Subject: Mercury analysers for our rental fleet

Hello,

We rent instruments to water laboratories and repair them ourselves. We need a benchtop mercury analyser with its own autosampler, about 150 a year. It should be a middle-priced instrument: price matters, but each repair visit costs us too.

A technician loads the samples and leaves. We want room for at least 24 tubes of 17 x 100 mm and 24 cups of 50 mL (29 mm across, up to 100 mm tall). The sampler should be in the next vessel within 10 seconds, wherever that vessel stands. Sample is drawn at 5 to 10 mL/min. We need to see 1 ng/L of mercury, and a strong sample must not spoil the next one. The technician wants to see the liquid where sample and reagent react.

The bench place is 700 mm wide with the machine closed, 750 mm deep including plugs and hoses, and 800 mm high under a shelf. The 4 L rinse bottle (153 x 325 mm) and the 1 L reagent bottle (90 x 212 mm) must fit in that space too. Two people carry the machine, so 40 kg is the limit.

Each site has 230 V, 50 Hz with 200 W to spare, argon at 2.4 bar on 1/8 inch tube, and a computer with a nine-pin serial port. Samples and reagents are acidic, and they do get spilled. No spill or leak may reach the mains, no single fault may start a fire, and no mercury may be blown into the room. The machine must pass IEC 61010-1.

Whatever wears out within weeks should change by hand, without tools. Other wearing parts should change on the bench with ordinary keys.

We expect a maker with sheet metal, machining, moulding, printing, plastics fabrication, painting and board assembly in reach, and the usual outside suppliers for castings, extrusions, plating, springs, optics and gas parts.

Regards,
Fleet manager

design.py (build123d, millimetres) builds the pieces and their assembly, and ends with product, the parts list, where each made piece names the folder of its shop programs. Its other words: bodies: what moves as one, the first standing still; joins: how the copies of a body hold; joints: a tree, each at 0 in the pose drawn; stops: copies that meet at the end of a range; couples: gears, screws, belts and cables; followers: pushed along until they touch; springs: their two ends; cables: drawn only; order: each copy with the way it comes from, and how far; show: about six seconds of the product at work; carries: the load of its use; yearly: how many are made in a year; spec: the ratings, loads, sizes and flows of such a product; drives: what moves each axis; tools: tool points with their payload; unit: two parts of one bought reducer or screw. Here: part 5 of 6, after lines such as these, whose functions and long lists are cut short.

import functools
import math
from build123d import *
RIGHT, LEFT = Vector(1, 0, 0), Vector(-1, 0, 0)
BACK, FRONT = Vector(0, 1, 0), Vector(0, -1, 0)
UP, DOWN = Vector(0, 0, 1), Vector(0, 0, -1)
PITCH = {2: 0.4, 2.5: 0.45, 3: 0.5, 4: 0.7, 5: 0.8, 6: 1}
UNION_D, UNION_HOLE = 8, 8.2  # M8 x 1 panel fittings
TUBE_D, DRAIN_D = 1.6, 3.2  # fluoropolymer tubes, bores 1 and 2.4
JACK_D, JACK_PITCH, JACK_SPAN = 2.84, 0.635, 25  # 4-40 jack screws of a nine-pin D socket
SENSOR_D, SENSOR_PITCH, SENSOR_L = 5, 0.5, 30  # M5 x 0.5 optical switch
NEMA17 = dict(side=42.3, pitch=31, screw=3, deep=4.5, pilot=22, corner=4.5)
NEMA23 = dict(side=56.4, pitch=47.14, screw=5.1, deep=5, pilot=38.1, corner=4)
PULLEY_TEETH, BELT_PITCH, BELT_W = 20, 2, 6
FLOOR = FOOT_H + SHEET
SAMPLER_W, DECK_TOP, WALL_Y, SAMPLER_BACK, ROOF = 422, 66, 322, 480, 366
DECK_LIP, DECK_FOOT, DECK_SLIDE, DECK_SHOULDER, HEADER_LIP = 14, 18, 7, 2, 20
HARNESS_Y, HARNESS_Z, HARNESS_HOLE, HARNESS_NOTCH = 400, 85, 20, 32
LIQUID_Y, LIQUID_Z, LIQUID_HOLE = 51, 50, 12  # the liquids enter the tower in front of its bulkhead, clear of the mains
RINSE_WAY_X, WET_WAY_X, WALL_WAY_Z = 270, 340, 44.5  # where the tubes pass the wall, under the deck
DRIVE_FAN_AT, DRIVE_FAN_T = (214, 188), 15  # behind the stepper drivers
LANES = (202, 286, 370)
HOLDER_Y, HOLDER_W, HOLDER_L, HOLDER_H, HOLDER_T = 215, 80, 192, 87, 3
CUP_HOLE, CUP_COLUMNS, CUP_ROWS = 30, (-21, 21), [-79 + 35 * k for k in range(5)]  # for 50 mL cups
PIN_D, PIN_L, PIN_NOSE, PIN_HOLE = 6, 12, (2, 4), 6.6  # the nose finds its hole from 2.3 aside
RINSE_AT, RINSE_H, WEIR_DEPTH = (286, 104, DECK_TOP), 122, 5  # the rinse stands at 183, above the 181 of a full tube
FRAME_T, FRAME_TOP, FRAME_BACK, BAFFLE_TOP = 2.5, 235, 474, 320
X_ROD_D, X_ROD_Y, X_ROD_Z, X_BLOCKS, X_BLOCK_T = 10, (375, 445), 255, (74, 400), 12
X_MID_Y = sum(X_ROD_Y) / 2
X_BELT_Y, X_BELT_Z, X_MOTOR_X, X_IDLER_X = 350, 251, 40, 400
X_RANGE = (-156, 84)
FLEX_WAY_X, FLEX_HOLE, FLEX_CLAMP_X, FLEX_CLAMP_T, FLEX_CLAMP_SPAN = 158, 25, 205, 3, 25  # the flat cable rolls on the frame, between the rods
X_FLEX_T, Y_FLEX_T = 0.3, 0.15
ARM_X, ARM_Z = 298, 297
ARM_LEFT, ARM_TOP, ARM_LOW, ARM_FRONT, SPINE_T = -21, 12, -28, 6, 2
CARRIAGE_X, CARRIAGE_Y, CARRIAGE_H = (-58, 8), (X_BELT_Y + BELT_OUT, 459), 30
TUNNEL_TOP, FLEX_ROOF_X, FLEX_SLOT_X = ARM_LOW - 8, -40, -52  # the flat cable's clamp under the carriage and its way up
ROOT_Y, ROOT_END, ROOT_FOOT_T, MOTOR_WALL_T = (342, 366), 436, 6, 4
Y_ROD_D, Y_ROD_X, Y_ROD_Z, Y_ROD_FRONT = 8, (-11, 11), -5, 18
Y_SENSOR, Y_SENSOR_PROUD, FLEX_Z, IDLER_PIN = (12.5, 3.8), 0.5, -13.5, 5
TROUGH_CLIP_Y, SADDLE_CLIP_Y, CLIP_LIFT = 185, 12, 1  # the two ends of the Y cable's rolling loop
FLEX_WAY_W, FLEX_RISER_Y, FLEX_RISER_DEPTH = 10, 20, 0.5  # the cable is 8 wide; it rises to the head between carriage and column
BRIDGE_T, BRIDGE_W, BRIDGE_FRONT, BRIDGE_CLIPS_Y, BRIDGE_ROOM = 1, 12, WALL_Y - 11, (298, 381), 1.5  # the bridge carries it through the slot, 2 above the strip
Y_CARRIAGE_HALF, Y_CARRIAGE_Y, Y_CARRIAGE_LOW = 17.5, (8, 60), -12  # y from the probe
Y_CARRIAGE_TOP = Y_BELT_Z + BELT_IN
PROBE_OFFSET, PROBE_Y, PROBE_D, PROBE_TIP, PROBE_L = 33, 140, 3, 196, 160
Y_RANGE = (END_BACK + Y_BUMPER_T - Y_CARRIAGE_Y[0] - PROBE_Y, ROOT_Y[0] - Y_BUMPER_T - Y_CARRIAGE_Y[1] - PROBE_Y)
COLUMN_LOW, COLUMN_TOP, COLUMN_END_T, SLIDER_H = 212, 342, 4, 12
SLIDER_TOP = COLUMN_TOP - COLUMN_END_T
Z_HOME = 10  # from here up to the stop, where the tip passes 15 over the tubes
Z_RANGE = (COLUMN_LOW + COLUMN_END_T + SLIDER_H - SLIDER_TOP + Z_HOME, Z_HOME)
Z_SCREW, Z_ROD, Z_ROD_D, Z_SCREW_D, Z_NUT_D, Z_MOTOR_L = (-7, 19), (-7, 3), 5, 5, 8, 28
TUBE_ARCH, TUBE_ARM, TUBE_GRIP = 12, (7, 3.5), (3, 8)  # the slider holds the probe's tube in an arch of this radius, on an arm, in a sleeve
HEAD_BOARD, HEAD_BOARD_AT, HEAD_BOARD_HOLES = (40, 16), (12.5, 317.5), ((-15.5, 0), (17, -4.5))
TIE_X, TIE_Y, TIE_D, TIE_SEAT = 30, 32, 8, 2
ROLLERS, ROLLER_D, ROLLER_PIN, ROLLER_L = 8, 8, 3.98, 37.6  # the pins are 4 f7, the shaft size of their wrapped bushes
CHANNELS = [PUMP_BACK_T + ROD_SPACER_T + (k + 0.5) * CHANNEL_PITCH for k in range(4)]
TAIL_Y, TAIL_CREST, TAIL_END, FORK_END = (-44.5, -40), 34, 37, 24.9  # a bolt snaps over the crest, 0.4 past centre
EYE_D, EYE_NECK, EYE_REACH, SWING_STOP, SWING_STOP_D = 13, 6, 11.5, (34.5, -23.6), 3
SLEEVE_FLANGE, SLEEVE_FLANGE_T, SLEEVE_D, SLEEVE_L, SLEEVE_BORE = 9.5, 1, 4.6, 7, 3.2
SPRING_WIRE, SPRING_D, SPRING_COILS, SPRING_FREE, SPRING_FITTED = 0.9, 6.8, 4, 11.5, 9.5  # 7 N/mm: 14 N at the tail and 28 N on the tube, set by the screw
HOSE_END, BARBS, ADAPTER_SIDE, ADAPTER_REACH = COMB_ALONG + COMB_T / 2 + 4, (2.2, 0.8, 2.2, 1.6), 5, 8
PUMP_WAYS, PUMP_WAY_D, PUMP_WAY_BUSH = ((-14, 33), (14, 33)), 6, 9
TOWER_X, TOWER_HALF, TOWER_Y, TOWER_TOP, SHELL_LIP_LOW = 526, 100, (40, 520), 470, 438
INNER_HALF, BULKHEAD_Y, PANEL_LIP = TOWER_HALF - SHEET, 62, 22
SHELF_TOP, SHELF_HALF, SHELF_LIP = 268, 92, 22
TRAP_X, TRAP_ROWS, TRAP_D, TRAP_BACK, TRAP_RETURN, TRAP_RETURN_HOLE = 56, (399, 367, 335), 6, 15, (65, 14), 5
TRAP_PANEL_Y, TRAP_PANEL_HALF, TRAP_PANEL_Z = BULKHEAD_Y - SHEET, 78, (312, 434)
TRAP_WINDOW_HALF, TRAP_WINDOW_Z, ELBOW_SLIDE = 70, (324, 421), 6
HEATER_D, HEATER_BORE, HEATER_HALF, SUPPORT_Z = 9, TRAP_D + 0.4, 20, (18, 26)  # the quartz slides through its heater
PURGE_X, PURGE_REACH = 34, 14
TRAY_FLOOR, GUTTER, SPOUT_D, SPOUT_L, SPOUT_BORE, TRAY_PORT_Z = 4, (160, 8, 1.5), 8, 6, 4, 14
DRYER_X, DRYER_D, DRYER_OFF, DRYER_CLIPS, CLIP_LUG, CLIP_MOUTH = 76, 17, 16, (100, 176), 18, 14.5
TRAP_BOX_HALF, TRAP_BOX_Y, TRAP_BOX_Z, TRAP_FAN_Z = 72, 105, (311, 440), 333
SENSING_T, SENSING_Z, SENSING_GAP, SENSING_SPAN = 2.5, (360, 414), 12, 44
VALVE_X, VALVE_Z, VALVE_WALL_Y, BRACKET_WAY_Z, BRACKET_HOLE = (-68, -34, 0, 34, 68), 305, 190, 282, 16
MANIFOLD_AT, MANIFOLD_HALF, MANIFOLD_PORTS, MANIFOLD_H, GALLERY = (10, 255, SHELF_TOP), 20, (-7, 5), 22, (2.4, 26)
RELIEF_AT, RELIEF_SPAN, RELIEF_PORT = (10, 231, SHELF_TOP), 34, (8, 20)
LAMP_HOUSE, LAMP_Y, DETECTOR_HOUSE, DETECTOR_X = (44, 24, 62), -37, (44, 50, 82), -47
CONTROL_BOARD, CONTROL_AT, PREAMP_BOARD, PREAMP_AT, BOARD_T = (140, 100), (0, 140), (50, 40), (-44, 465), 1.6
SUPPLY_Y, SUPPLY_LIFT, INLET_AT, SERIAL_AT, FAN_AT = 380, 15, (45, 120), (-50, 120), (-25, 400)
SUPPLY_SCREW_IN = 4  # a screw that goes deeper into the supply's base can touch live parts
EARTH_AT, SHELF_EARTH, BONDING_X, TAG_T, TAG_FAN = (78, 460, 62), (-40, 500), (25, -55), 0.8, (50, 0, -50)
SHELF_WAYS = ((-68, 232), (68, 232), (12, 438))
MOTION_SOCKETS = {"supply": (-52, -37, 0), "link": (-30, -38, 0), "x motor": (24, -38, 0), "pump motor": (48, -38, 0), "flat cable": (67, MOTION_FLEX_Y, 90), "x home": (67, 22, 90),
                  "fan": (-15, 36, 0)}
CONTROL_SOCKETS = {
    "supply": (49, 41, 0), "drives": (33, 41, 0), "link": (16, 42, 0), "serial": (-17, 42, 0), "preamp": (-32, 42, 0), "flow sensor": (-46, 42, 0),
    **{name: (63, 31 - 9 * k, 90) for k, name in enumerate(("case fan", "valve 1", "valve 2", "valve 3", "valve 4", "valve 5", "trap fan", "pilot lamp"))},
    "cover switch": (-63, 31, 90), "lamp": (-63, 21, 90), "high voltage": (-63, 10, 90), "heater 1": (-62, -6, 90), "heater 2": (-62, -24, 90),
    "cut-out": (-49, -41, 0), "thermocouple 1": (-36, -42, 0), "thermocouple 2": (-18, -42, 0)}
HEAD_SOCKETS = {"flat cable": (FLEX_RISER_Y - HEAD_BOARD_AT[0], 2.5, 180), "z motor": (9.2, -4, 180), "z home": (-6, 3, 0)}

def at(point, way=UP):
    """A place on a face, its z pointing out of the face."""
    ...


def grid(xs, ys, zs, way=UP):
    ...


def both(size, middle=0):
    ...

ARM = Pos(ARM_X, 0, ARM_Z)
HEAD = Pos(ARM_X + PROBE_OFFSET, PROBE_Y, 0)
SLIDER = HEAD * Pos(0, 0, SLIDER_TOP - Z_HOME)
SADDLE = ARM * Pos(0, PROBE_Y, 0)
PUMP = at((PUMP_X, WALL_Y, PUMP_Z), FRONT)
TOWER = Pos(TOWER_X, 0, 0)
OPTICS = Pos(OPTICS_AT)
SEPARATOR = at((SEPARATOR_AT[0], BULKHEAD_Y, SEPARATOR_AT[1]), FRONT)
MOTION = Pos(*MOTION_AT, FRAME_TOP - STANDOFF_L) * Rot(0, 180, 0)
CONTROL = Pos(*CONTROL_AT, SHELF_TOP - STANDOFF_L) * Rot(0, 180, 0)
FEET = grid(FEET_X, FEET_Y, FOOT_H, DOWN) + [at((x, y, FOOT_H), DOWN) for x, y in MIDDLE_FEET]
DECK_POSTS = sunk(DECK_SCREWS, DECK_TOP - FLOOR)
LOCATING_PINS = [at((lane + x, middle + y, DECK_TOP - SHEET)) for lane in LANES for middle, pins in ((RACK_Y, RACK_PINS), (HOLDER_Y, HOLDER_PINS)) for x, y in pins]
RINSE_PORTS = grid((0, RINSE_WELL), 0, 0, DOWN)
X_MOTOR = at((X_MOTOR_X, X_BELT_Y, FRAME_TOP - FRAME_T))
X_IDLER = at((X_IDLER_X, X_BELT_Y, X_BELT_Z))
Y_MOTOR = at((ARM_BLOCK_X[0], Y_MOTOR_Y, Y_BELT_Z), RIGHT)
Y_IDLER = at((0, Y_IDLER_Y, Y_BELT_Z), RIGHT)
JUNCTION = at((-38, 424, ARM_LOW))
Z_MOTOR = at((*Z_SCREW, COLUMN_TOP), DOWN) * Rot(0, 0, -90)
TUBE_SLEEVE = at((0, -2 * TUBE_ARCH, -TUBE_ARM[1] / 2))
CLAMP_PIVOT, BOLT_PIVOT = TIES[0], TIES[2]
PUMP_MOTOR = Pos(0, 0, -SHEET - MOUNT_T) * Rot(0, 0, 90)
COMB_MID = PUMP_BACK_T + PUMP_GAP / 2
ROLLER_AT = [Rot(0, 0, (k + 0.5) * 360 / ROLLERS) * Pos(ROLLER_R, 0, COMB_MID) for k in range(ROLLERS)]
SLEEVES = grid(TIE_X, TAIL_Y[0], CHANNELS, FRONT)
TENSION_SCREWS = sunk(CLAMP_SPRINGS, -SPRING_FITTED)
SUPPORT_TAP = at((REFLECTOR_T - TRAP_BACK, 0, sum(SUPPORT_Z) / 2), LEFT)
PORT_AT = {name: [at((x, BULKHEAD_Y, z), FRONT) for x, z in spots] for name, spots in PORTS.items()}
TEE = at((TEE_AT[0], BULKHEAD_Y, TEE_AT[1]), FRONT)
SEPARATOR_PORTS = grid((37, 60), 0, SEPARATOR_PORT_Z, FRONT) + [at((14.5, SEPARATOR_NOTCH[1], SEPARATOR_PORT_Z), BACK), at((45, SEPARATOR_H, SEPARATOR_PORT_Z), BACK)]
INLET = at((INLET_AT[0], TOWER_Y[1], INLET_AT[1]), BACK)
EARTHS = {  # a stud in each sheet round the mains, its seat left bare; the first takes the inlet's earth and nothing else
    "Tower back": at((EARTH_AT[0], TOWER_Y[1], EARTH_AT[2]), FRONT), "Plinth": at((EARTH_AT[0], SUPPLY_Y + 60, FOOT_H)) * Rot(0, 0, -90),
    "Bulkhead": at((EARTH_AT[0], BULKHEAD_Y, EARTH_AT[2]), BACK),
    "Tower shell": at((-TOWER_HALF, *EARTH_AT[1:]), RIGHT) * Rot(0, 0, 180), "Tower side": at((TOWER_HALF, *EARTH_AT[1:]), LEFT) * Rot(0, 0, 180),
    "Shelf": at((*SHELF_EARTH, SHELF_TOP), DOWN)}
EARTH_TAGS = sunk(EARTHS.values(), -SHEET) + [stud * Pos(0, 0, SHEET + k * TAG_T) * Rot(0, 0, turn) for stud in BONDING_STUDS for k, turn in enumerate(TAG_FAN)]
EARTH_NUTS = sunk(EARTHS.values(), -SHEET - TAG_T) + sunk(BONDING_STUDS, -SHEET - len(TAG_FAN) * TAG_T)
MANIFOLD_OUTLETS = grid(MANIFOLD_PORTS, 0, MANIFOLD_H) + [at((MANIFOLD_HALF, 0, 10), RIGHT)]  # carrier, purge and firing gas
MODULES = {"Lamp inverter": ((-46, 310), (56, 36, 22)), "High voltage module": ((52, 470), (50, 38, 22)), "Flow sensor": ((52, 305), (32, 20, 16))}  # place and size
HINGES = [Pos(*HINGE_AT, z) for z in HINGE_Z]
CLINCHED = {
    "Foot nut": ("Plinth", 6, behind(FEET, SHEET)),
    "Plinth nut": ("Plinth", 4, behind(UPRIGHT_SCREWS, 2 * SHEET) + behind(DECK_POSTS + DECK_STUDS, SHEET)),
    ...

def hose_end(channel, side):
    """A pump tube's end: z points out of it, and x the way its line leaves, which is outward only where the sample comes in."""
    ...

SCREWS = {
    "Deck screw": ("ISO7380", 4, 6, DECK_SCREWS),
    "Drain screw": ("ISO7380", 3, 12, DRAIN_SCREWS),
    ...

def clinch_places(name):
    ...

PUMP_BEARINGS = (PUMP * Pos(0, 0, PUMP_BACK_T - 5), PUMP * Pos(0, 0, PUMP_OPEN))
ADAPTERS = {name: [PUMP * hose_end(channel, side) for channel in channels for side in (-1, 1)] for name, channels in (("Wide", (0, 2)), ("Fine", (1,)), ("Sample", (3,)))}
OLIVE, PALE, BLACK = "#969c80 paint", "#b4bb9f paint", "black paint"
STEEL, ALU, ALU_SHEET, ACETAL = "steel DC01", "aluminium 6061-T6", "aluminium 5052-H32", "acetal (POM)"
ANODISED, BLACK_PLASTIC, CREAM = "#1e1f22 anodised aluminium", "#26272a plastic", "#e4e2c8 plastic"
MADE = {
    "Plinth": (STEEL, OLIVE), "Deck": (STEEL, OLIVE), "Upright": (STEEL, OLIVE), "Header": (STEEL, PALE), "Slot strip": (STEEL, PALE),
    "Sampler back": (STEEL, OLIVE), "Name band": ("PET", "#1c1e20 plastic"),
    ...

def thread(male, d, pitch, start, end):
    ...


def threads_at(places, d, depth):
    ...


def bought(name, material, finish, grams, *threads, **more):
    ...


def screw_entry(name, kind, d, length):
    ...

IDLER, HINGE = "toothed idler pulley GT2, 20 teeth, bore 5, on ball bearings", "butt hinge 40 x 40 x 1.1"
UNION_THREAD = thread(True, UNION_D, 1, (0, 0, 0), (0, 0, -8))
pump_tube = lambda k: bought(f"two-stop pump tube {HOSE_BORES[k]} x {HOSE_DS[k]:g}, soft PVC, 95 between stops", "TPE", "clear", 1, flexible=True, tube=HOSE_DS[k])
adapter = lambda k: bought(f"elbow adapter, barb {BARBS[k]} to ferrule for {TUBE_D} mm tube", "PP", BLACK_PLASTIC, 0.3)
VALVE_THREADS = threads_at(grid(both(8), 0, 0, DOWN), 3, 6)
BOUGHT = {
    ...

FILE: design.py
    "Switch lock nut": bought("thin lock nut M5 x 0.5", "stainless steel 303", "blackened steel", 0.4, thread(False, SENSOR_D, SENSOR_PITCH, (0, 0, 0), (0, 0, 2.5))),
    "Flex junction": bought("flat cable junction, 16 way", "PBT-GF30 V0", CREAM, 6),
    "Cable clamp": bought("screw-down clamp for flat cable 18 wide", "PA6", CREAM, 0.8), "Cable clip": bought("self-adhesive clip for flat cable 9 wide", "PA6", BLACK_PLASTIC, 0.3),
    "Frame standoff": {"bought": "STANDOFF M3x10"}, "Shelf standoff": {"bought": "STANDOFF M3x10"},
    "Probe": bought("glass sipper 3 x 160, bore 1, with its tube", "glass", "clear", 2.5),
    "Tube sleeve": bought(f"silicone tube {TUBE_D - 0.1:g} x {TUBE_GRIP[0] + 0.2:g}, cut {TUBE_GRIP[1]} long", "silicone", "clear", 0.1),
    "Rear bearing outer": {"bought": "BEARING 6802"}, "Rear bearing inner": {"bought": "BEARING 6802"},
    "Front bearing outer": {"bought": "BEARING 688"}, "Front bearing inner": {"bought": "BEARING 688"},
    "Wide pump tube": pump_tube(0), "Fine pump tube": pump_tube(1), "Sample pump tube": pump_tube(3),
    "Wide adapter": adapter(0), "Fine adapter": adapter(1), "Sample adapter": adapter(3),
    "Sample union": bought(f"elbow union with mounting lug and two ferrules for {TUBE_D} mm tube", "PP", "#e0786a plastic", 3),
    "Hinge fixed leaf": bought(HINGE, "stainless steel 304", BLACK, 10), "Hinge door leaf": bought(HINGE, "stainless steel 304", BLACK, 8),
    "Door nut": {"bought": "ISO10511 M3"}, "Case fan nut": {"bought": "ISO10511 M4"}, "Drive fan nut": {"bought": "ISO10511 M4"},
    "Earth stud": {"bought": "STUD M4x6"}, "Bonding stud": {"bought": "STUD M4x10"},
    "Supply spacer": bought(f"aluminium round spacer M4 x {SUPPLY_LIFT}, plain, outside 8", ALU, "aluminium", 1.5),
    "Earth nut": bought("serrated lock nut M4", "mild steel S235", "zinc steel", 0.8, thread(False, 4, PITCH[4], (0, 0, 0), (0, 0, 3.2))),
    "Earth tag": bought("ring terminal M4", "brass C260", "tin-plated brass", 0.7),
    "Door magnet": bought("magnetic catch on a post, M4 stud, 8 N", "mild steel S235", BLACK, 22, thread(True, 4, 0.7, (0, 0, 0), (0, 0, -6))),
    "Door strike": bought("self-adhesive strike disc 11 x 1", "stainless steel 430", BLACK, 0.7),
    "Drying tube": bought("soda lime drying tube 17 x 105 with membrane filter", "PP", "#d8dcc4 plastic", 35),
    "Exhaust trap": bought("mercury sorbent cartridge 17 x 120", "PP", "#d8dcc4 plastic", 30),
    **{name: bought("open snap clip for tube 17, with screw lug", "PA6", BLACK_PLASTIC, 2, flexible=True) for name in ("Dryer clip", "Sorbent clip")},
    **{name: bought("mixing tee for 1.6 mm tube", "PEEK", "#8a8468 plastic", 4) for name in ("Mixing tee", "Vent tee")},
    "Pilot lamp": bought("panel indicator lamp 8 mm, LED, 24 V 0.3 W, green", "PC", "#46e03c plastic", 4, UNION_THREAD),
    "Trap elbow": bought("bulkhead elbow M8 x 1 for 6 mm tube", "PTFE", "white plastic", 9, thread(True, UNION_D, 1, (0, 0, 0), (0, 0, 10))),
    "Trap knob": bought("knurled panel nut M8 x 1 with tube ferrule", "PTFE", CREAM, 2, thread(False, UNION_D, 1, (0, 0, 0), (0, 0, 10))),
    "Gold trap": bought("gold trap, quartz tube 6 x 108 with gold mesh", "quartz glass", "clear", 5),
    "Membrane dryer": bought("counterflow membrane dryer, 300 of membrane coiled in a shell 14 x 84, two purge ports", "PTFE", CREAM, 14),
    "Trap heater": bought("heater coil 24 V 65 W with thermocouple", "stainless steel 304", "blackened steel", 4),
    "Heater support": bought("steatite heater post with M3 insert", "ceramic", "white", 4, *threads_at([SUPPORT_TAP], 3, 6)),
    "Trap cut-out": bought("bimetal disc thermostat as thermal cut-out, 120 C, opens when hot, manual reset, 10 A", "ceramic", "white", 6),
    "Sensing spacer": bought(f"steatite spacer 3.2 x 6 x {SENSING_GAP}", "ceramic", "white", 0.7),
    "Drive fan": bought(f"axial fan 60 x 60 x {DRIVE_FAN_T}, 24 V 1.7 W", "PBT-GF30 V0", BLACK_PLASTIC, 35),
    "Trap fan": bought("axial fan 40 x 40 x 10, 24 V 1.2 W", "PBT-GF30 V0", BLACK_PLASTIC, 15), "Case fan": bought("axial fan 80 x 80 x 25, 24 V 2.4 W", "PBT-GF30 V0", BLACK_PLASTIC, 80),
    "Gas valve": bought("three-way isolation solenoid valve, 3 bar, 24 V 1.5 W", "PTFE", "#d6d6d0 plastic", 55, *VALVE_THREADS),
    "Argon valve": bought("proportional solenoid valve, normally closed, 3 bar, 24 V 1.5 W", "stainless steel 316", "stainless steel", 65, *VALVE_THREADS),
    "Lens": bought("quartz lens 20 mm, biconvex, f 20 mm", "quartz glass", "clear", 3.1), "Lens cushion": {"bought": "ORING 17x1.5"},
    "Cell": bought("quartz fluorescence flow cell 12.5 x 12.5 x 40, two walls mirrored", "quartz glass", "clear", 7), "Cell seat": {"bought": "ORING 9x2"},
    "Stem sleeve": bought(f"push-on reducing sleeve 3.6 to {TUBE_D}", "PTFE", "white plastic", 0.4),
    "Mercury lamp": bought("low-pressure mercury pen lamp 253.7 nm, 4 W", "quartz glass", "#c8d4e6 glass", 15),
    "Photomultiplier": bought("solar-blind side-on photomultiplier with shielded socket", "glass", "#8c8f92 paint", 110),
    "Lamp inverter": bought("lamp inverter 24 V 6 W", "PBT-GF30 V0", BLACK_PLASTIC, 70),
    "High voltage module": bought("detector high voltage module 24 V 2 W, 0 to 1000 V", "aluminium 6063-T6", "aluminium", 75),
    "Flow sensor": bought("gas mass flow sensor 5 V 0.1 W, 1 L/min", "PBT-GF30", BLACK_PLASTIC, 15),
    "Cover switch": bought("interlock microswitch 5 A, plunger with 4 mm overtravel", "PBT-GF30 V0", BLACK_PLASTIC, 3),
    "Power supply": bought("enclosed power supply 24 V 8.8 A 200 W, 215 x 115 x 30", ALU_SHEET, "aluminium", 620, *threads_at(grid(both(25), both(75), 0, DOWN), 4, SUPPLY_SCREW_IN)),
    "Mains inlet": bought("filtered IEC C14 inlet 250 V with two-pole switch and 2 A fuse", "PA6-GF30 V0", BLACK_PLASTIC, 45),
    "Serial socket": bought("nine-pin D socket with 4-40 inserts", "steel DC01", "zinc steel", 8,
                            *(thread(False, JACK_D, JACK_PITCH, (x, 0, 1), (x, 0, -2.5)) for x in both(JACK_SPAN / 2))),
    "Jack screw": bought("jack screw 4-40 x 5.5", "brass C260", "nickel-plated brass", 0.8, thread(True, JACK_D, JACK_PITCH, (0, 0, 0), (0, 0, -5.5))),
}
PIECES = {
    **{name: {"folder": name.lower().replace(" ", "_"), "material": material, "finish": finish} for name, (material, finish) in MADE.items()},
    **BOUGHT,
    **{name: screw_entry(name, *spec[:3]) for name, spec in SCREWS.items()},
    **{name: {"bought": f"CLINCH M{d}"} for name, (_, d, _) in CLINCHED.items()},
}


def named(name, *numbers):
    """Copies of a piece: one number n gives 1 to n, two give the first and the last."""
    first, last = (1, *numbers) if len(numbers) == 1 else numbers or (1, len(SCREWS[name][3]))
    return [f"{name}-{k}" for k in range(first, last + 1)]


def joined(how, parts, host):
    return [[part, host, how] for part in parts]


def put(parts, way, travel):
    return {"put": [parts] if isinstance(parts, str) else parts, "from": [round(v, 4) for v in way], "travel": travel}


def first(*parts):
    return {"put": list(parts)}


def fitted(name, places, travel):
    """Steps that bring each copy in along its own axis."""
    ways = {}
    for k, place in enumerate(places, 1):
        ways.setdefault(tuple(round(v, 4) + 0.0 for v in Plane(place).z_dir), []).append(f"{name}-{k}")
    return [put(parts, way, travel) for way, parts in ways.items()]


def driven(*names):
    return [step for name in names for step in fitted(name, SCREWS[name][3], SCREWS[name][2] + 2)]


def sheet_with_nuts(sheet):
    return [first(f"{sheet}-1"), *(step for name, (host, _, _) in CLINCHED.items() if host == sheet for step in fitted(name, clinch_places(name), 6))]


def earthed(sheet):
    k, inward = list(EARTHS).index(sheet) + 1, Plane(EARTHS[sheet]).z_dir
    return [put(f"Earth stud-{k}", -inward, 10), put(f"Earth tag-{k}", inward, 25), put(f"Earth nut-{k}", inward, 25)]


def group(name, *steps):
    return {"group": name, "steps": [s for step in steps for s in (step if isinstance(step, list) else [step])]}


ROLLER_WAYS = [(PUMP * place).position - (PUMP * Pos(0, 0, COMB_MID)).position for place in ROLLER_AT]
HOSES, CHANNEL_NUMBERS = ("Wide pump tube-1", "Fine pump tube-1", "Wide pump tube-2", "Sample pump tube-1"), range(1, len(CHANNELS) + 1)
ORDER = group(
    "analyser",
    sheet_with_nuts("Plinth"), fitted("Foot", FEET, 12), earthed("Plinth"), put(named("Drain port", 2, 3), BACK, 16), put(named("Liquid port nut", 5, 6), FRONT, 16),
    [step for k in (1, 2) for step in (
        group(f"drain {k}", first(f"Drain socket-{k}"), put(f"Spout seal-{k}", UP, 5), put(f"Drain fitting-{k + 1}", BACK, 12)), put(f"@drain {k}", DOWN, 30))],
    driven("Drain screw"), put("Drip tray-2", UP, 10), put(named("Deck post", len(DECK_POSTS)) + named("Deck stud", 2), UP, 10),
    group("upright", sheet_with_nuts("Upright"), put("Grommet-1", RIGHT, 8), put(named("Tube grommet", 2), BACK, 8)),
    put("@upright", UP, 60), driven("Upright screw"),
    group("deck", sheet_with_nuts("Deck"), put(named("Locating pin", len(LOCATING_PINS)), DOWN, 16),
          put("Rinse cup-1", UP, 20), driven("Rinse cup screw"), put(["Rinse fitting-1", "Drain fitting-1"], DOWN, 12)),
    {"put": ["@deck"], "path": [[-DECK_SLIDE, 0, 0], [0, 0, 25], [0, -340, 0]]}, driven("Deck screw"),

    group("pump",
          first("Pump back-1"), put(["Rear bearing outer-1", "Rear bearing inner-1"], FRONT, 10),
          group("rotor",
                first("Pump rotor-1"),
                [step for k, way in enumerate(ROLLER_WAYS, 1) for step in (
                    group(f"roller {k}", first(f"Roller-{k}"), put(f"Roller bush-{2 * k - 1}", FRONT, 12), put(f"Roller bush-{2 * k}", BACK, 12)), put(f"@roller {k}", way.normalized(), 15))],
                put(named("Roller pin", ROLLERS), FRONT, 65)),
          put("@rotor", FRONT, 30), put("Coupling hub-1", BACK, 20), put("Rotor set screw-1", LEFT, 45),
          put(["Tie rod-1", "Tie rod-3", "Swing stop-1", *named("Tube comb", 2)], FRONT, 70), put(named("Rod spacer", 2), FRONT, 70),
          {"put": list(HOSES), "in_place": "threaded"}, [step for name, places in ADAPTERS.items() for step in fitted(f"{name} adapter", places, 8)],
          [step for k in CHANNEL_NUMBERS for step in (
              group(f"clamp {k}", first(f"Tube clamp-{k}"), put(f"Swing eye-{k}", RIGHT, 20), put(f"Pressure sleeve-{k}", DOWN, 5), put(f"Clamp spring-{k}", DOWN, 12), put(f"Tension screw-{k}", DOWN, 18)),
              put(f"@clamp {k}", FRONT, 70))],
          put(named("Rod spacer", 3, 4), FRONT, 25), put(["Tie rod-2", "Tie rod-4"], FRONT, 70), driven("Tie back screw"),
          group("pump front", first("Pump front-1"), put(["Front bearing outer-1", "Front bearing inner-1"], BACK, 10), put("Sample union-1", FRONT, 20), driven("Union screw")),
          put("@pump front", FRONT, 25), driven("Tie front screw")),
    put("@pump", FRONT, 330),
    group("pump drive", first("Pump motor-1", "Pump motor shaft-1"), put("Coupling hub-2", FRONT, 12), driven("Motor set screw"), put("Coupling disc-1", FRONT, 8), put("Motor mount-1", FRONT, 32)),
    put("@pump drive", BACK, 170), driven("Pump motor screw"),

    group("drive",
          sheet_with_nuts("X frame"), put(named("Frame standoff", 6), UP, 14), put(["Flat cable grommet-1", "Lead grommet-1", "Cable clamp-1"], UP, 8), driven("Frame clamp screw"),
          put(["X motor-1", "X motor shaft-1"], DOWN, 35), driven("X motor screw"),
          put("Pulley-1", UP, 25), driven("X pulley set screw"),
          put("Idler spacer-1", UP, 10), put(["Idler wheel-1", "Idler sleeve-1"], UP, 10), driven("Idler screw"), put("Idler washer-1", DOWN, 15), put("Idler nut-1", DOWN, 15),
          group("x slide",
                first("X carriage-1"), put(named("Root dowel", 2), UP, 8), put("Cable clamp-2", DOWN, 25), driven("Roof clamp screw"),
                put(named("X bush", 2), LEFT, 35), put(named("X bush", 3, 4), RIGHT, 35), put(named("X rod", 2), RIGHT, 260),
                put(named("X bumper", 2), LEFT, 20), put(named("X bumper", 3, 4), RIGHT, 20), put("X end block-1", LEFT, 20), put("X end block-2", RIGHT, 20),
                put("Home switch-1", LEFT, 20), put("Switch lock nut-1", LEFT, 18)),
          put("@x slide", UP, 95), driven("End block screw", "X rod set screw"),
          {"put": ["X belt-1"], "in_place": "threaded"}, put("X belt clamp-1", UP, 30), driven("X clamp screw"),
          put("Flex junction-1", UP, 10), driven("Junction screw"),
          group("arm",
                first("Arm root-1"), put("Cable bridge-1", FRONT, 10), driven("Bridge screw"), put("Cable clip-4", UP, 40),
                put("Home switch-2", BACK, 30), put("Switch lock nut-2", BACK, 75), put(named("Y rod", 2), FRONT, 25), driven("Y rod set screw"), put(named("Y bumper", 3, 4), FRONT, 330),
                group("y slide", first("Y carriage-1"), put(named("Y bush", 2), FRONT, 14), put(named("Y bush", 3, 4), BACK, 14), put("Cable clip-2", DOWN, 5)), put("@y slide", FRONT, 190),
                put(named("Y bumper", 2), FRONT, 20),
                group("arm end", first("Arm end-1"), put(["Idler wheel-2", "Idler sleeve-2"], UP, 20), put("Idler pin-1", RIGHT, 40)), put("@arm end", FRONT, 20),
                group("spine", first("Arm spine-1"), put(["Cable clip-1", "Cable clip-3"], UP, 40)), put("@spine", LEFT, 50), driven("Spine screw"),
                put(["Y motor-1", "Y motor shaft-1"], LEFT, 30), driven("Y motor screw"), put("Pulley-2", RIGHT, 25), driven("Y pulley set screw"),
                {"put": ["Y belt-1"], "in_place": "threaded"}, put("Y belt clamp-1", UP, 10), driven("Y clamp screw")),
          put("@arm", UP, 70), driven("Root screw"),
          group("head",
                first("Z column-1"), put("Drip guide-1", DOWN, 8), driven("Guide set screw"),
                group("slider", first("Z slider-1"), put("Home magnet-1", LEFT, 5), put("Tube sleeve-1", UP, 10), put("Z nut-1", UP, 15), driven("Z nut screw")),
                put("@slider", RIGHT, 30), put("Z rod-1", UP, 135), driven("Z rod screw"),
                put(["Z motor-1", "Z screw-1"], UP, 135), driven("Z motor screw"), put(["Z home switch-1", "Head board-1"], LEFT, 8), driven("Z switch screw", "Head board screw")),
          put("@head", RIGHT, 50), driven("Column screw"), put("Probe-1", UP, 180), driven("Probe screw"),
          put("Motion board-1", DOWN, 30), driven("Motion board screw")),
    group("ledge", sheet_with_nuts("Frame ledge")), put("@ledge", UP, 170), driven("Ledge screw"),
    put("@drive", UP, 200), driven("Wall screw", "Frame screw"),
    put("Header-1", UP, 140), driven("Header screw"), put("Name band-1", FRONT, 5), {"put": ["Slot strip-1"], "path": [[0, 0, -15], [0, -20, 0]]}, driven("Strip screw"),
    group("sampler back", first("Sampler back-1"), put(named("Liquid port", 3) + ["Drain port-1"], BACK, 16), put(named("Liquid port nut", 4), FRONT, 16),
          put("Drive fan-1", FRONT, 20), driven("Drive fan screw"), put(named("Drive fan nut", 4), FRONT, 12)),
    put("@sampler back", BACK, 60), driven("Back screw"),

    put(named("Supply spacer", 4), UP, 15), put("Power supply-1", UP, 40), driven("Supply screw"),
    group("bulkhead",
          sheet_with_nuts("Bulkhead"), earthed("Bulkhead"),
          put(["Red port-1", "Black port-1", "Blue port-1", "Blue port-2", "Yellow port-1", "Pilot lamp-1"], FRONT, 22), put(named("Port nut", 6), BACK, 22),
          group("trap box", sheet_with_nuts("Trap box"), put("Heat baffle-1", FRONT, 45), put(named("Sensing spacer", 2), FRONT, 45),
                group("sensor", sheet_with_nuts("Sensing plate"), put("Trap cut-out-1", BACK, 10), driven("Cut-out screw")), put("@sensor", FRONT, 50), driven("Sensing plate screw"),
                put("Trap fan-1", BACK, 10), driven("Trap fan screw")),
          put("@trap box", BACK, 40), driven("Trap box screw"),
          put("Vent cap-1", FRONT, 20), driven("Cap screw"), put("Door magnet-1", FRONT, 10)),
    put("@bulkhead", UP, 60), driven("Bulkhead screw"),
    group("shelf",
          sheet_with_nuts("Shelf"), earthed("Shelf"), put(named("Shelf standoff", 6), UP, 14), put(named("Shelf standoff", 7, 10), DOWN, 30), put(named("Grommet", 2, 4), UP, 8),
          group("optics",
                first("Optical block-1"), put("Cell seat-1", UP, 50), put("Cell-1", UP, 50), put("Optical lid-1", UP, 20), driven("Lid screw"), put(named("Stem sleeve", 2), UP, 10),
                [put(f"{name}-{k}", way, 14) for k, way in ((1, FRONT), (2, LEFT)) for name in ("Lens", "Lens cushion", "Lens ring", "Beam mask")],
                put("Lamp house-1", FRONT, 10), driven("Lamp house screw"), put("Detector house-1", LEFT, 10), driven("Detector house screw"),
                put("Mercury lamp-1", UP, 85), driven("Lamp screw"), put("Photomultiplier-1", UP, 85), driven("Detector screw")),
          put("@optics", UP, 20), driven("Optics screw"),
          group("valves", first("Valve bracket-1"), put(named("Bracket grommet", 2), BACK, 8), put(["Argon valve-1", *named("Gas valve", 4)], FRONT, 10), driven("Valve screw")),
          put("@valves", UP, 115), driven("Bracket screw"),
          group("manifold", first("Manifold-1"), fitted("Restrictor", MANIFOLD_OUTLETS, 12), put("Gas filter-1", LEFT, 12)), put("@manifold", UP, 115), driven("Manifold screw"),
          put("Preamp board-1", UP, 110), driven("Preamp screw"),
          put(["Lamp inverter-1", "High voltage module-1", "Flow sensor-1", "Relief valve-1", "Vent tee-1", "Preamp shield-1", "Cover switch-1"], UP, 115), driven("Module screw", "Vent tee screw", "Switch screw"),
          put("Control board-1", DOWN, 25), driven("Control board screw")),
    put("@shelf", BACK, 470), driven("Shelf screw"),
    group("tower back",
          sheet_with_nuts("Tower back"), earthed("Tower back"),
          put(named("Bonding stud", 2), BACK, 12), [put(tag, FRONT, 25) for tag in named("Earth tag", len(EARTHS) + 1, len(EARTH_TAGS))], put(named("Earth nut", len(EARTHS) + 1, len(EARTH_NUTS)), FRONT, 25),
          put("Mains inlet-1", BACK, 40), driven("Socket screw"), put("Serial socket-1", FRONT, 25), put(named("Jack screw", 2), BACK, 8),
          put("Case fan-1", FRONT, 30), driven("Case fan screw"), put(named("Case fan nut", 4), FRONT, 12),
          put(["Argon inlet-1", *named("Gas port", 2)], BACK, 16), put(named("Gas port nut", 3), FRONT, 25),
          put(named("Sorbent clip", 2), BACK, 20), driven("Sorbent clip screw"), put("Exhaust trap-1", BACK, 25)),
    put("@tower back", BACK, 60), driven("Tower back screw"),
    group("shell", first("Tower shell-1"), earthed("Tower shell")), put("@shell", UP, 450), driven("Shell screw"), put(named("Shell stud", 2), RIGHT, 10),
    group("post", sheet_with_nuts("Hinge post")), put("@post", RIGHT, 20), driven("Post screw"),
    group("side", first("Tower side-1"), earthed("Tower side")), put("@side", RIGHT, 20), driven("Side screw"),
    put("Tray seal-1", FRONT, 65), {"put": ["Drip tray-1"], "path": [[0, 0, SPOUT_L + 0.5], [0, -65, 0]]},
    group("traps",
          first("Trap panel-1"), put(named("Trap grommet", 6), FRONT, 8), put("Reflector-1", BACK, 10),
          [step for k in (1, 2) for step in (
              group(f"heater {k}", first(f"Trap heater-{k}"), put(f"Heater support-{k}", RIGHT, 10), put(f"Heater support-{k + 2}", LEFT, 10)), put(f"@heater {k}", BACK, 20))],
          driven("Support screw"), put(named("Trap elbow", 3), BACK, 35), put(named("Trap knob", 3), FRONT, 14), put([*named("Gold trap", 2), "Membrane dryer-1"], RIGHT, 135),
          {"put": named("Trap elbow", 4, 6), "path": [[ELBOW_SLIDE, 0, 0], [0, 35, 0]]}, put(named("Trap knob", 4, 6), FRONT, 14)),
    put("@traps", FRONT, 90), driven("Trap panel screw"),
    group("separator", first("Separator block-1"), put("Separator cover-1", FRONT, 10), put(named("Separator fitting", 2), DOWN, 12), put(named("Separator fitting", 3, 4), UP, 32)),
    put("@separator", FRONT, 65), driven("Separator screw"), put("Mixing tee-1", FRONT, 65), driven("Tee screw"),
    put(named("Dryer clip", 2), FRONT, 65), driven("Dryer clip screw"), put("Drying tube-1", FRONT, 65),
    group("door", first("Door-1"), put("Door strike-1", BACK, 40),
          [put([f"Hinge fixed leaf-{k}", f"Hinge door leaf-{k}"], RIGHT, 10) for k in (1, 2)], driven("Door screw"), put(named("Door nut", 4), LEFT, 10)),
    put("@door", FRONT, 70), driven("Hinge screw"),

    [step for k in (2, 1, 3) for step in (  # the middle holder goes in round the rinse cup
        group(f"holder {k}", first(f"Holder floor-{k}"), put(f"Holder side-{2 * k - 1}", LEFT, 10), put(f"Holder side-{2 * k}", RIGHT, 10), put(f"Holder base-{k}", DOWN, 10), put(f"Holder top-{k}", UP, 10)),
        {"put": [f"@holder {k}"], "path": [[0, 0, PIN_L], *[[LANES[0] - LANES[1], 0, 0]] * (k == 2), [0, -330, 0]]})],
    [step for k in (1, 2, 3) for step in (
        group(f"rack {k}", first(f"Rack floor-{k}"), put(f"Rack body-{k}", UP, 30), put(f"Rack cap-{k}", UP, 10)),
        {"put": [f"@rack {k}"], "path": [[0, 0, PIN_L], [0, -100, 0]]})],
    put(["Small bottle-1", "Small cap-1"], UP, 120), put(["Large bottle-1", "Large cap-1", "Vent plug-1"], UP, 120),
)["steps"]

JOINS = [
    *(join for name, (host, _, places) in CLINCHED.items() for join in joined("press", named(name, len(places)), f"{host}-1")),
    *joined("press", named("Locating pin", len(LOCATING_PINS)), "Deck-1"), *joined("press", named("Frame standoff", 6), "X frame-1"), *joined("press", named("Shelf standoff", 10), "Shelf-1"),
    *([f"Earth stud-{k}", f"{sheet}-1", "press"] for k, sheet in enumerate(EARTHS, 1)), *joined("press", named("Bonding stud", 2), "Tower back-1"),
    ["Name band-1", "Header-1", "glue"], ["Door strike-1", "Door-1", "glue"], ["Tray seal-1", "Bulkhead-1", "glue"],
    *([f"Cable clip-{k}", host, "glue"] for k, host in enumerate(("Arm spine-1", "Y carriage-1", "Arm spine-1", "Arm root-1"), 1)),
    ["Separator cover-1", "Separator block-1", "weld"],  # diffusion bonded over the whole face
    *([f"{part}-{k}", f"Rack body-{k}", "weld"] for k in (1, 2, 3) for part in ("Rack floor", "Rack cap")),  # hot-gas welds
    *([f"Holder side-{k}", f"{plate}-{(k + 1) // 2}", "weld"] for k in range(1, 7) for plate in ("Holder base", "Holder floor", "Holder top")),
    *joined("rests", named("Rack floor", 3) + named("Holder base", 3), "Deck-1"), *joined("rests", named("Drip tray", 2), "Plinth-1"), *joined("rests", ["Small bottle-1", "Large bottle-1"], "Header-1"),
    *joined("glue", named("X bush", 4), "X carriage-1"),  # retaining compound, set with the rods in place
    *joined("press", named("Y bush", 4), "Y carriage-1"), *([f"Roller bush-{k}", f"Roller-{(k + 1) // 2}", "press"] for k in range(1, 2 * ROLLERS + 1)),
    *([f"{axis} bumper-{k}", f"{axis} rod-{2 - k % 2}", "press"] for axis in "XY" for k in range(1, 5)),
    ["Idler pin-1", "Arm end-1", "press"], ["Tube sleeve-1", "Z slider-1", "press"], ["Home magnet-1", "Z slider-1", "press"], *joined("press", named("Root dowel", 2), "X carriage-1"),
    *joined("press", named("Roller pin", ROLLERS) + ["Rear bearing inner-1", "Front bearing inner-1"], "Pump rotor-1"),
    ["Rear bearing outer-1", "Pump back-1", "press"], ["Front bearing outer-1", "Pump front-1", "press"],
    *joined("clamp", named("Dryer clip", 2), "Drying tube-1"), *joined("clamp", named("Sorbent clip", 2), "Exhaust trap-1"),
    *([f"{name} adapter-{k}", f"{name} pump tube-{(k + 1) // 2}", "press"] for name, places in ADAPTERS.items() for k in range(1, len(places) + 1)),
    *joined("press", named("Stem sleeve", 2), "Cell-1"),
]

BODIES = {
    "frame": ["Plinth-1"],
    "x rotor": ["X motor shaft-1", "Pulley-1", "X pulley set screw-1"],
    "x idler": ["Idler wheel-1"],
    "arm": ["X carriage-1", "X belt clamp-1", "Flex junction-1", "Arm root-1", "Arm spine-1", "Arm end-1", "Y motor-1", "Idler sleeve-2", "Idler pin-1", "Y belt-1", "Home switch-2", "Switch lock nut-2",
            "Cable clamp-2", "Cable bridge-1", "Cable clip-1", *named("Cable clip", 3, 4), *named("Root dowel", 2), *named("X bush", 4), *named("Y rod", 2), *named("Y bumper", 4),
            *(copy for name in ("X clamp screw", "Roof clamp screw", "Root screw", "Y rod set screw", "Spine screw", "Bridge screw", "Y motor screw", "Junction screw") for copy in named(name))],
    "y rotor": ["Y motor shaft-1", "Pulley-2", "Y pulley set screw-1"],
    "y idler": ["Idler wheel-2"],
    "head": ["Y carriage-1", "Y belt clamp-1", "Z column-1", "Z rod-1", "Z motor-1", "Z home switch-1", "Head board-1", "Drip guide-1", "Guide set screw-1", "Cable clip-2", *named("Y bush", 4),
             *named("Y clamp screw"), *named("Column screw"), *named("Z motor screw"), *named("Z switch screw"), *named("Z rod screw"), *named("Head board screw")],
    "z rotor": ["Z screw-1"],
    "probe": ["Z slider-1", "Home magnet-1", "Z nut-1", "Tube sleeve-1", "Probe-1", "Probe screw-1", *named("Z nut screw")],
    "pump rotor": ["Pump rotor-1", "Pump motor shaft-1", *named("Coupling hub", 2), "Coupling disc-1", "Rotor set screw-1", "Motor set screw-1",
                   "Rear bearing inner-1", "Front bearing inner-1", *named("Roller pin", ROLLERS)],
    **{f"roller {k}": [f"Roller-{k}", *named("Roller bush", 2 * k - 1, 2 * k)] for k in range(1, ROLLERS + 1)},
    **{f"{name} {k}".lower(): [f"{name}-{k}"] for name in ("Tension screw", "Pressure sleeve", "Tube clamp") for k in CHANNEL_NUMBERS},
    **{f"swing bolt {k}": [f"Swing eye-{k}", f"Clamp spring-{k}"] for k in CHANNEL_NUMBERS},
    "door": ["Door-1", "Door strike-1", *named("Hinge door leaf", 2), *named("Door screw"), *named("Door nut", 4)],
}


def joint(name, kind, on, moves, place, axis, span=None, **more):
    return {"name": name, "type": kind, "on": on, "moves": moves, "at": list(place.position), "axis": list(axis), **({"range": list(span)} if span else {}), **more}


def probe_over(x, y):
    return {"x": x - ARM_X - PROBE_OFFSET, "y": y - PROBE_Y}


CLAMP_OPEN, BOLT_OPEN = 67, 123.6  # degrees; an open bolt lies against its stop, past level
SLEEVE_RANGE = (EYE_REACH + TIE_Y + TAIL_Y[0], SPRING_FITTED - SLEEVE_L)  # from the eye's neck to the screw's head
TENSION_RANGE = [360 * mm / PITCH[3] for mm in (-1.5, 1)]  # 49 to 14 N on the tube
JOINTS = [
    joint("x", "slide", "frame", "arm", Pos(ARM_X + sum(CARRIAGE_X) / 2, X_ROD_Y[0], X_ROD_Z), RIGHT, X_RANGE),
    joint("x motor", "hinge", "frame", "x rotor", X_MOTOR, UP),
    joint("x idler", "hinge", "frame", "x idler", X_IDLER, UP),
    joint("y", "slide", "arm", "head", SADDLE * Pos(Y_ROD_X[1], sum(Y_CARRIAGE_Y) / 2, Y_ROD_Z), BACK, Y_RANGE),
    joint("y motor", "hinge", "arm", "y rotor", ARM * Y_MOTOR, RIGHT),
    joint("y idler", "hinge", "arm", "y idler", ARM * Y_IDLER, RIGHT),
    joint("z", "slide", "head", "probe", SLIDER * Pos(*Z_ROD, -SLIDER_H / 2), UP, Z_RANGE, after=probe_over(LANES[2] + CUP_COLUMNS[0], HOLDER_Y + CUP_ROWS[0])),  # it dips only over a vessel
    joint("z motor", "hinge", "head", "z rotor", HEAD * Z_MOTOR, UP),
    joint("pump", "hinge", "frame", "pump rotor", PUMP_BEARINGS[0], BACK),  # clockwise from the front: in on the right, out on the left
    *(joint(f"roller {k}", "hinge", "pump rotor", f"roller {k}", PUMP * place, FRONT) for k, place in enumerate(ROLLER_AT, 1)),
    *(each for k, z, sleeve, screw in zip(CHANNEL_NUMBERS, CHANNELS, SLEEVES, TENSION_SCREWS) for each in (
        joint(f"swing bolt {k}", "hinge", "frame", f"swing bolt {k}", PUMP * BOLT_PIVOT * Pos(0, 0, z), FRONT, (0, BOLT_OPEN), holds_by=[f"Pressure sleeve-{k}", f"Tube clamp-{k}"]),
        joint(f"pressure sleeve {k}", "slide", f"swing bolt {k}", f"pressure sleeve {k}", PUMP * sleeve, DOWN, SLEEVE_RANGE),
        joint(f"tension screw {k}", "screw", f"swing bolt {k}", f"tension screw {k}", PUMP * screw, DOWN, TENSION_RANGE, pitch=PITCH[3]),
        joint(f"tube clamp {k}", "hinge", "frame", f"tube clamp {k}", PUMP * CLAMP_PIVOT * Pos(0, 0, z), BACK, (0, CLAMP_OPEN),
              after={f"swing bolt {k}": BOLT_OPEN}, holds_by=[f"Pressure sleeve-{k}", f"Tube clamp-{k}"]))),
    joint("door", "hinge", "frame", "door", TOWER * HINGES[0], UP, (0, 173), holds_by="hand"),  # it swings freely, and its magnet keeps it shut
]
BELT_TRAVEL = PULLEY_TEETH * BELT_PITCH  # mm a turn

# ---------------------------------------------------------------- cables and tubes
#
# Mains 230 V 1.5 A: inlet with two-pole switch and 2 A fuse > power supply. The inlet's earth has a stud of its own on the tower's back;
#   two more studs there bond power supply, plinth, side panel, bulkhead, shell and shelf, one wire to a tag.
#   The sampler holds only 24 V, and no liquid passes behind the bulkhead.
# 24 V 8.8 A: power supply > control board, where every branch has its fuse:
#   drives, fuse 3.15 A > harness > motion board, whose drivers sleep when the control board or its watchdog drops the run line in the link cable
#   heaters 2 x 2.7 A, one at a time: cut-out on the sensing plate > a fuse of 3.15 A and a MOSFET each, with its thermocouple amplifier > heater and thermocouple leads
#   fuse 1 A: argon valve (pulsed, to hold the flow that the sensor reads) and four gas valves, 60 mA each, and fans of 50 and 100 mA,
#     each on a MOSFET > one two-core lead each; pilot lamp 12 mA
#   fuse 1 A: lamp inverter 0.25 A and high voltage module 0.1 A
#   fuse 0.5 A: the logic
# 5 V 0.5 A: a converter on each large board > controllers, serial driver, flow sensor and, filtered, the preamplifier, whose 0 V is screwed to the shelf under its shield.
# Motion board, four DRV8825 carriers, good for 1.5 A uncooled, in the drive fan's air and with their fault lines read: X motor 1.2 A and pump motor 1.4 A > four-core leads;
#   Y motor 0.85 A, Z motor 0.67 A and the Y and Z home switches > flat cable > junction on the carriage > flat cable in the arm > head board > a plugged lead each to Z motor and Z home switch;
#   X home switch and drive fan > their leads.
#   Home switches and fan take their 24 V through a fuse of 0.5 A.
# The steppers have no brakes or encoders. There is no stop button: the mains switch cuts everything.

GREY_LEAD, BLACK_LEAD, RED_LEAD, EARTH_LEAD, TUBING, FLEX = "grey plastic", "black rubber", "red plastic", "green yellow plastic", "#dfe8e0 plastic", "#e8e4d0 plastic"


def cable(d, finish, *way, radius=None):
    """A cable along straight runs with round bends. A place in the way sets the frame, and a name the body, of the points after it."""
    body, frame, points, through = "frame", Location(), [], []
    for item in way:
        if isinstance(item, str):
            body = item
        elif isinstance(item, Location):
            frame = item
        else:
            points.append((body, (frame * Pos(item)).position))
    runs = [b - a for (_, a), (_, b) in zip(points, points[1:])]
    marks = [(*points[0], runs[0])]
    for k, (before, after) in enumerate(zip(runs, runs[1:]), 1):
        room = min(before.length * (0.95 if k == 1 else 0.49), after.length * (0.95 if k == len(runs) - 1 else 0.49))
        reach = min(room, (radius or max(5 * d, 6)) * max(math.tan(math.radians(before.get_angle(after)) / 2), 0.3))
        body, corner = points[k]
        marks += [(body, corner - before.normalized() * reach, before), (body, corner + after.normalized() * reach, after)]
    for body, point, heading in marks + [(*points[-1], runs[-1])]:
        through.append([body, [round(v, 2) for v in point], [round(v, 3) for v in heading.normalized()]])
    return {"d": d, "finish": finish, "through": through}


def cores(count, d, *way, finishes=(RED_LEAD, BLACK_LEAD, "blue plastic", GREY_LEAD), radius=None):
    """Several wires side by side."""
    middle = cable(d, "", *way, radius=radius or 8 * d)["through"]
    shifted = lambda by: [[body, [round(v + by, 2) for v in point], heading] for body, point, heading in middle]
    return [{"d": d, "finish": finishes[k], "through": shifted(0.72 * d * (k - (count - 1) / 2))} for k in range(count)]


def tube(*way, radius=None):
    return cable(TUBE_D, TUBING, *way, radius=radius)


def out_of(place, start, end):
    """Two points along a place's axis."""
    return [(place * Pos(0, 0, z)).position for z in (start, end)]


def into(place, start, end):
    return out_of(place, start, end)[::-1]


def socket(board, spot, length=28):
    return out_of(board * Pos(*spot[:2]), BOARD_T + 1, length)


def motor_socket(place, frame, length, lead=20):
    return into(place * at((0, -frame["side"] / 2 - 3, 4 - length), FRONT), 0, lead)


def arch(start, end, top):
    """From one upright end over to another."""
    start, end = Vector(start), Vector(end)
    return [start, (start.X, start.Y, top), (end.X, end.Y, top), end]


def spread(k, count, radius):
    """Where the k-th of several cables lies in a round hole."""
    return radius * math.cos(2 * math.pi * k / count), radius * math.sin(2 * math.pi * k / count)


def up_shelf(name, way, k, top):
    """From a socket of the control board through one of the shelf's grommets."""
    start, drop = socket(CONTROL, CONTROL_SOCKETS[name], 30 + 2 * k)
    x, y = (middle + off for middle, off in zip(SHELF_WAYS[way], spread(k, 7, 4.8)))
    return [TOWER, start, drop, (x, y, drop.Z), (x, y, top)]


def to_front_bay(name, way, k, y):
    """On through the valve bracket."""
    dx, dz = spread(k, 7, 4)
    return up_shelf(name, way, k, BRACKET_WAY_Z + dz) + [(SHELF_WAYS[way][0] + dx, y, BRACKET_WAY_Z + dz)]


def harness(d, finish, control, motion, dy):
    (start, drop), (end, rise) = socket(CONTROL, CONTROL_SOCKETS[control], 50), socket(MOTION, MOTION_SOCKETS[motion], 45)
    return cable(d, finish, TOWER, start, drop, (-55, HARNESS_Y + dy, HARNESS_Z), Location(), (SAMPLER_W - 40, HARNESS_Y + dy, HARNESS_Z), rise, end)


def module_top(name):
    (x, y), size = MODULES[name]
    return Vector(x, y, SHELF_TOP + size[2] + 5)


def supply_terminal(k):
    return into(Pos(9.5 * k, SUPPLY_Y + 99, FLOOR + SUPPLY_LIFT), 19, 50)


def valve_port(valve, side=0):
    return Vector(VALVE_X[valve - 1] + 7 * side, VALVE_WALL_Y - 8, VALVE_Z + 17)


def restrictor(k):
    return (Pos(MANIFOLD_AT) * MANIFOLD_OUTLETS[k] * Pos(0, 0, 10)).position


def trap_end(row, side):
    """From a trap's knob round in front of the panel and back in."""
    x, z, back_z = side * TRAP_RETURN[0], TRAP_ROWS[row], TRAP_ROWS[row] + TRAP_RETURN[1]
    return [TOWER, (side * TRAP_X, TRAP_PANEL_Y - 14, z), (side * TRAP_X, TRAP_PANEL_Y - 24, z), (x + side * 4, TRAP_PANEL_Y - 24, back_z), (x, TRAP_PANEL_Y - 8, back_z), (x, 91 + 4 * row, back_z)]


def purge_end(side):
    """From a purge port of the membrane dryer out under the trap box."""
    x, z = side * PURGE_X, TRAP_ROWS[2]
    return [TOWER, (x, BULKHEAD_Y + TRAP_BACK + PURGE_REACH - 2, z), (x, 99, z), (x, 99, 298), (x, 122, 298), (x, 122, 352)]


def heater_lead(name, row, d, finish, k, y, side):
    """Up beside the hood, forward round the sensing plate, and in past the post to its coil from below or above."""
    x, coil_y, z = 47 - 5 * row, BULKHEAD_Y + TRAP_BACK, TRAP_ROWS[row] + 11.5 * side
    return cores(2, d, *to_front_bay(f"{name} {row + 1}", 1, k + row, 120), (x, y, BRACKET_WAY_Z), (x, y, z), (36, coil_y, z), (9, coil_y, z), (9, coil_y, TRAP_ROWS[row] + side * HEATER_D / 2), finishes=[finish] * 2)


def relief_port(side):
    return Vector(RELIEF_AT) + Vector(side * RELIEF_PORT[0], 0, RELIEF_PORT[1])


def trap_to_valve(row, side, port):
    way, top = trap_end(row, side), TRAP_BOX_Z[1] + 12 - 4 * row
    return tube(*way, (*way[-1][:2], top), (port.X, port.Y, top), port)


def port_to(place, end, top):
    tip, turn = out_of(place, -12, -62)
    return tube(TOWER, *[tip] + arch(turn, end, top))


def adapter_end(channel, side, length):
    return out_of(hose_end(channel, side) * at((0, 0, ADAPTER_SIDE / 2), RIGHT), 1, length)


def pump_end(channel, side):
    """From a pump tube's adapter back through the wall, over the motor mount and down beside it."""
    dx, dy = spread(channel, 4, 1.5)
    x, y, depth, drop = PUMP_WAYS[side > 0][0] + dx, PUMP_WAYS[side > 0][1] + dy, -14 - 3 * channel, 45 - 3 * side
    return [PUMP, *adapter_end(channel, side, 11), (x, y, CHANNELS[channel]), (x, y, depth), (drop, y + 3 - 3 * side, depth), (drop, -60, depth), Location()]


def across(k, x):
    """Under the deck and into the tower's wet bay."""
    a, b = spread(k, 3, 1.8)
    return [(WET_WAY_X + a, WALL_Y + 40, WALL_WAY_Z + b), (WET_WAY_X + a, LIQUID_Y + a, WALL_WAY_Z + b), (SAMPLER_W - 35, LIQUID_Y + a, LIQUID_Z + b), TOWER, (x, LIQUID_Y + a, LIQUID_Z + b)]


def rinse_way(k):
    tip, low = out_of(Pos(RINSE_AT) * RINSE_PORTS[k], 10, DECK_TOP - WALL_WAY_Z)
    return [tip, low, (RINSE_WAY_X + 4 * k - 2, WALL_Y - 30, WALL_WAY_Z), (RINSE_WAY_X + 4 * k - 2, WALL_Y + 30, WALL_WAY_Z)]


def earth_wire(start, way, end):
    """Between two tags, given by their numbers."""
    return cable(2.2, EARTH_LEAD, TOWER, *tag_end(start)[::-1], *way, *tag_end(end))


def tag_end(number):
    return [(EARTH_TAGS[number - 1] * Pos(x, 0, z)).position for x, z in ((-24, 6), (-14, TAG_T))]


def x_flex(off):
    """Up through the frame, under its clamp, round the rolling loop to the carriage's clamp, and up to the junction."""
    y, low, high, fold = X_MID_Y + off, FRAME_TOP + X_FLEX_T / 2, TUNNEL_TOP - X_FLEX_T / 2, ARM_LOW + 4
    loop, junction = ARM_X + 27, JUNCTION.position + Vector(off, -2, 4)
    return cable(X_FLEX_T, FLEX, *[point + BACK * off for point in socket(MOTION, MOTION_SOCKETS["flat cable"], 16)], (FLEX_WAY_X, y, 209), (FLEX_WAY_X, y, low + 10), (FLEX_CLAMP_X - 14, y, low),
                 (loop, y, low), "arm", (loop, y, ARM_Z + high), ARM, (FLEX_SLOT_X + 3, y, high), (FLEX_SLOT_X, y, high), (FLEX_SLOT_X, y, fold), (junction.X, y, fold), junction, radius=12)


def y_flex(off):
    """From the junction over the root and the bridge into the trough, round the rolling loop to the carriage's clip, and after one fold up between carriage and column to the head board."""
    foot, over, low, high, loop = ARM_LOW + ROOT_FOOT_T + CLIP_LIFT, Y_CARRIAGE_LOW + Y_FLEX_T / 2, ARM_LOW + SPINE_T + CLIP_LIFT, Y_CARRIAGE_LOW - CLIP_LIFT, 84
    (trough, root), rise, plug = BRIDGE_CLIPS_Y, Y_CARRIAGE_HALF + FLEX_RISER_DEPTH / 2, Y_CARRIAGE_HALF - BOARD_T - 1
    run = [(432, FLEX_Z), (400, FLEX_Z), (root + 8, foot), (root - 8, foot), (ROOT_Y[1] + 2, over), (ROOT_Y[1], over), (BRIDGE_FRONT + 2, over), (BRIDGE_FRONT - 1, over), (trough + 7, low), (trough + 4, low), (loop, low)]
    riser = [(rise - 1, high), (rise, high + 1), (rise, Y_CARRIAGE_TOP), (plug, ARM_TOP), (plug, HEAD_BOARD_AT[1] - ARM_Z - HEAD_SOCKETS["flat cable"][1])]
    return cable(Y_FLEX_T, FLEX, "arm", ARM * Pos(off, off), (-33, 432, ARM_LOW + 7), (-33, 432, FLEX_Z), (0, *run[0]), ARM * Pos(off, 0), *((0, *point) for point in run[1:]),
                 "head", (0, loop, high), SADDLE * Pos(off, off), (0, FLEX_RISER_Y, high), SADDLE * Pos(0, off), (4, FLEX_RISER_Y, high), *((x, FLEX_RISER_Y, z) for x, z in riser), radius=6)


def separator_end(k, length=19):
    return into(SEPARATOR * SEPARATOR_PORTS[k], 10, length)


def tee_end(x, y, way, tee=TEE):
    return into(tee * at((x, y, 6), way), 0, 9)


PROBE_TOP, PMT_TOP = PROBE_TIP + PROBE_L, (OPTICS * Pos(DETECTOR_X, 0, DETECTOR_HOUSE[2] + 26)).position
SLEEVE_END = TUBE_SLEEVE.position + UP * (SLIDER_TOP - Z_HOME - TUBE_GRIP[1] / 2)
FLOW_AT = Vector(*MODULES["Flow sensor"][0], SHELF_TOP + 10)
RED, BLACK_PORT, YELLOW = (PORT_AT[f"{colour} port"][0] for colour in ("Red", "Black", "Yellow"))
BLUE, DRYER_Y = PORT_AT["Blue port"], BULKHEAD_Y - DRYER_OFF
inlet_tab = lambda x, y, length=46: out_of(INLET * Pos(x, y), -31, -length)
CABLES = [
    # Mains and 24 V
    cable(2.2, "brown plastic", TOWER, *inlet_tab(7, -15), *supply_terminal(4)),
    cable(2.2, "blue plastic", TOWER, *inlet_tab(-7, -15), *supply_terminal(3)),
    cable(2.2, EARTH_LEAD, TOWER, *inlet_tab(0, -11, 54), (INLET_AT[0], TOWER_Y[1] - 54, 84), (INLET_AT[0], TOWER_Y[1] - 14, 84), *tag_end(1)),
    cable(2.2, EARTH_LEAD, TOWER, *tag_end(9)[::-1], (12, TOWER_Y[1] - 22, 94), *supply_terminal(2)),
    earth_wire(7, [(16, 496, 40), (76, 490, 40)], 2), earth_wire(10, [(-70, 490, 44), (-70, 130, 44), (40, 90, 62)], 3), earth_wire(12, [(-70, 490, 100), (-70, 490, 240)], 6),
    earth_wire(8, [(4, 496, 78), *arch((66, 500, 86), (88, 486, 90), 190)], 5), earth_wire(11, arch((-78, 500, 90), (-88, 486, 90), 190), 4),  # slack to lay the panels aside
    *(cable(2.6, finish, TOWER, *supply_terminal(k)[::-1], *[p + Vector(dx, 0) for p in socket(CONTROL, CONTROL_SOCKETS["supply"], 90)[::-1]]) for finish, k, dx in ((RED_LEAD, -2, 2), (BLACK_LEAD, 0, -2))),
    # Drives
    harness(5, BLACK_LEAD, "drives", "supply", -3), harness(4, GREY_LEAD, "link", "link", 3),
    cable(4, BLACK_LEAD, *socket(MOTION, MOTION_SOCKETS["x motor"], 45), (130, 414, 180), (X_MOTOR_X, 414, 196), *motor_socket(X_MOTOR * Rot(0, 0, 180), NEMA17, 40)),
    cable(4, BLACK_LEAD, *socket(MOTION, MOTION_SOCKETS["pump motor"], 62), *motor_socket(PUMP * PUMP_MOTOR, NEMA23, 56)),
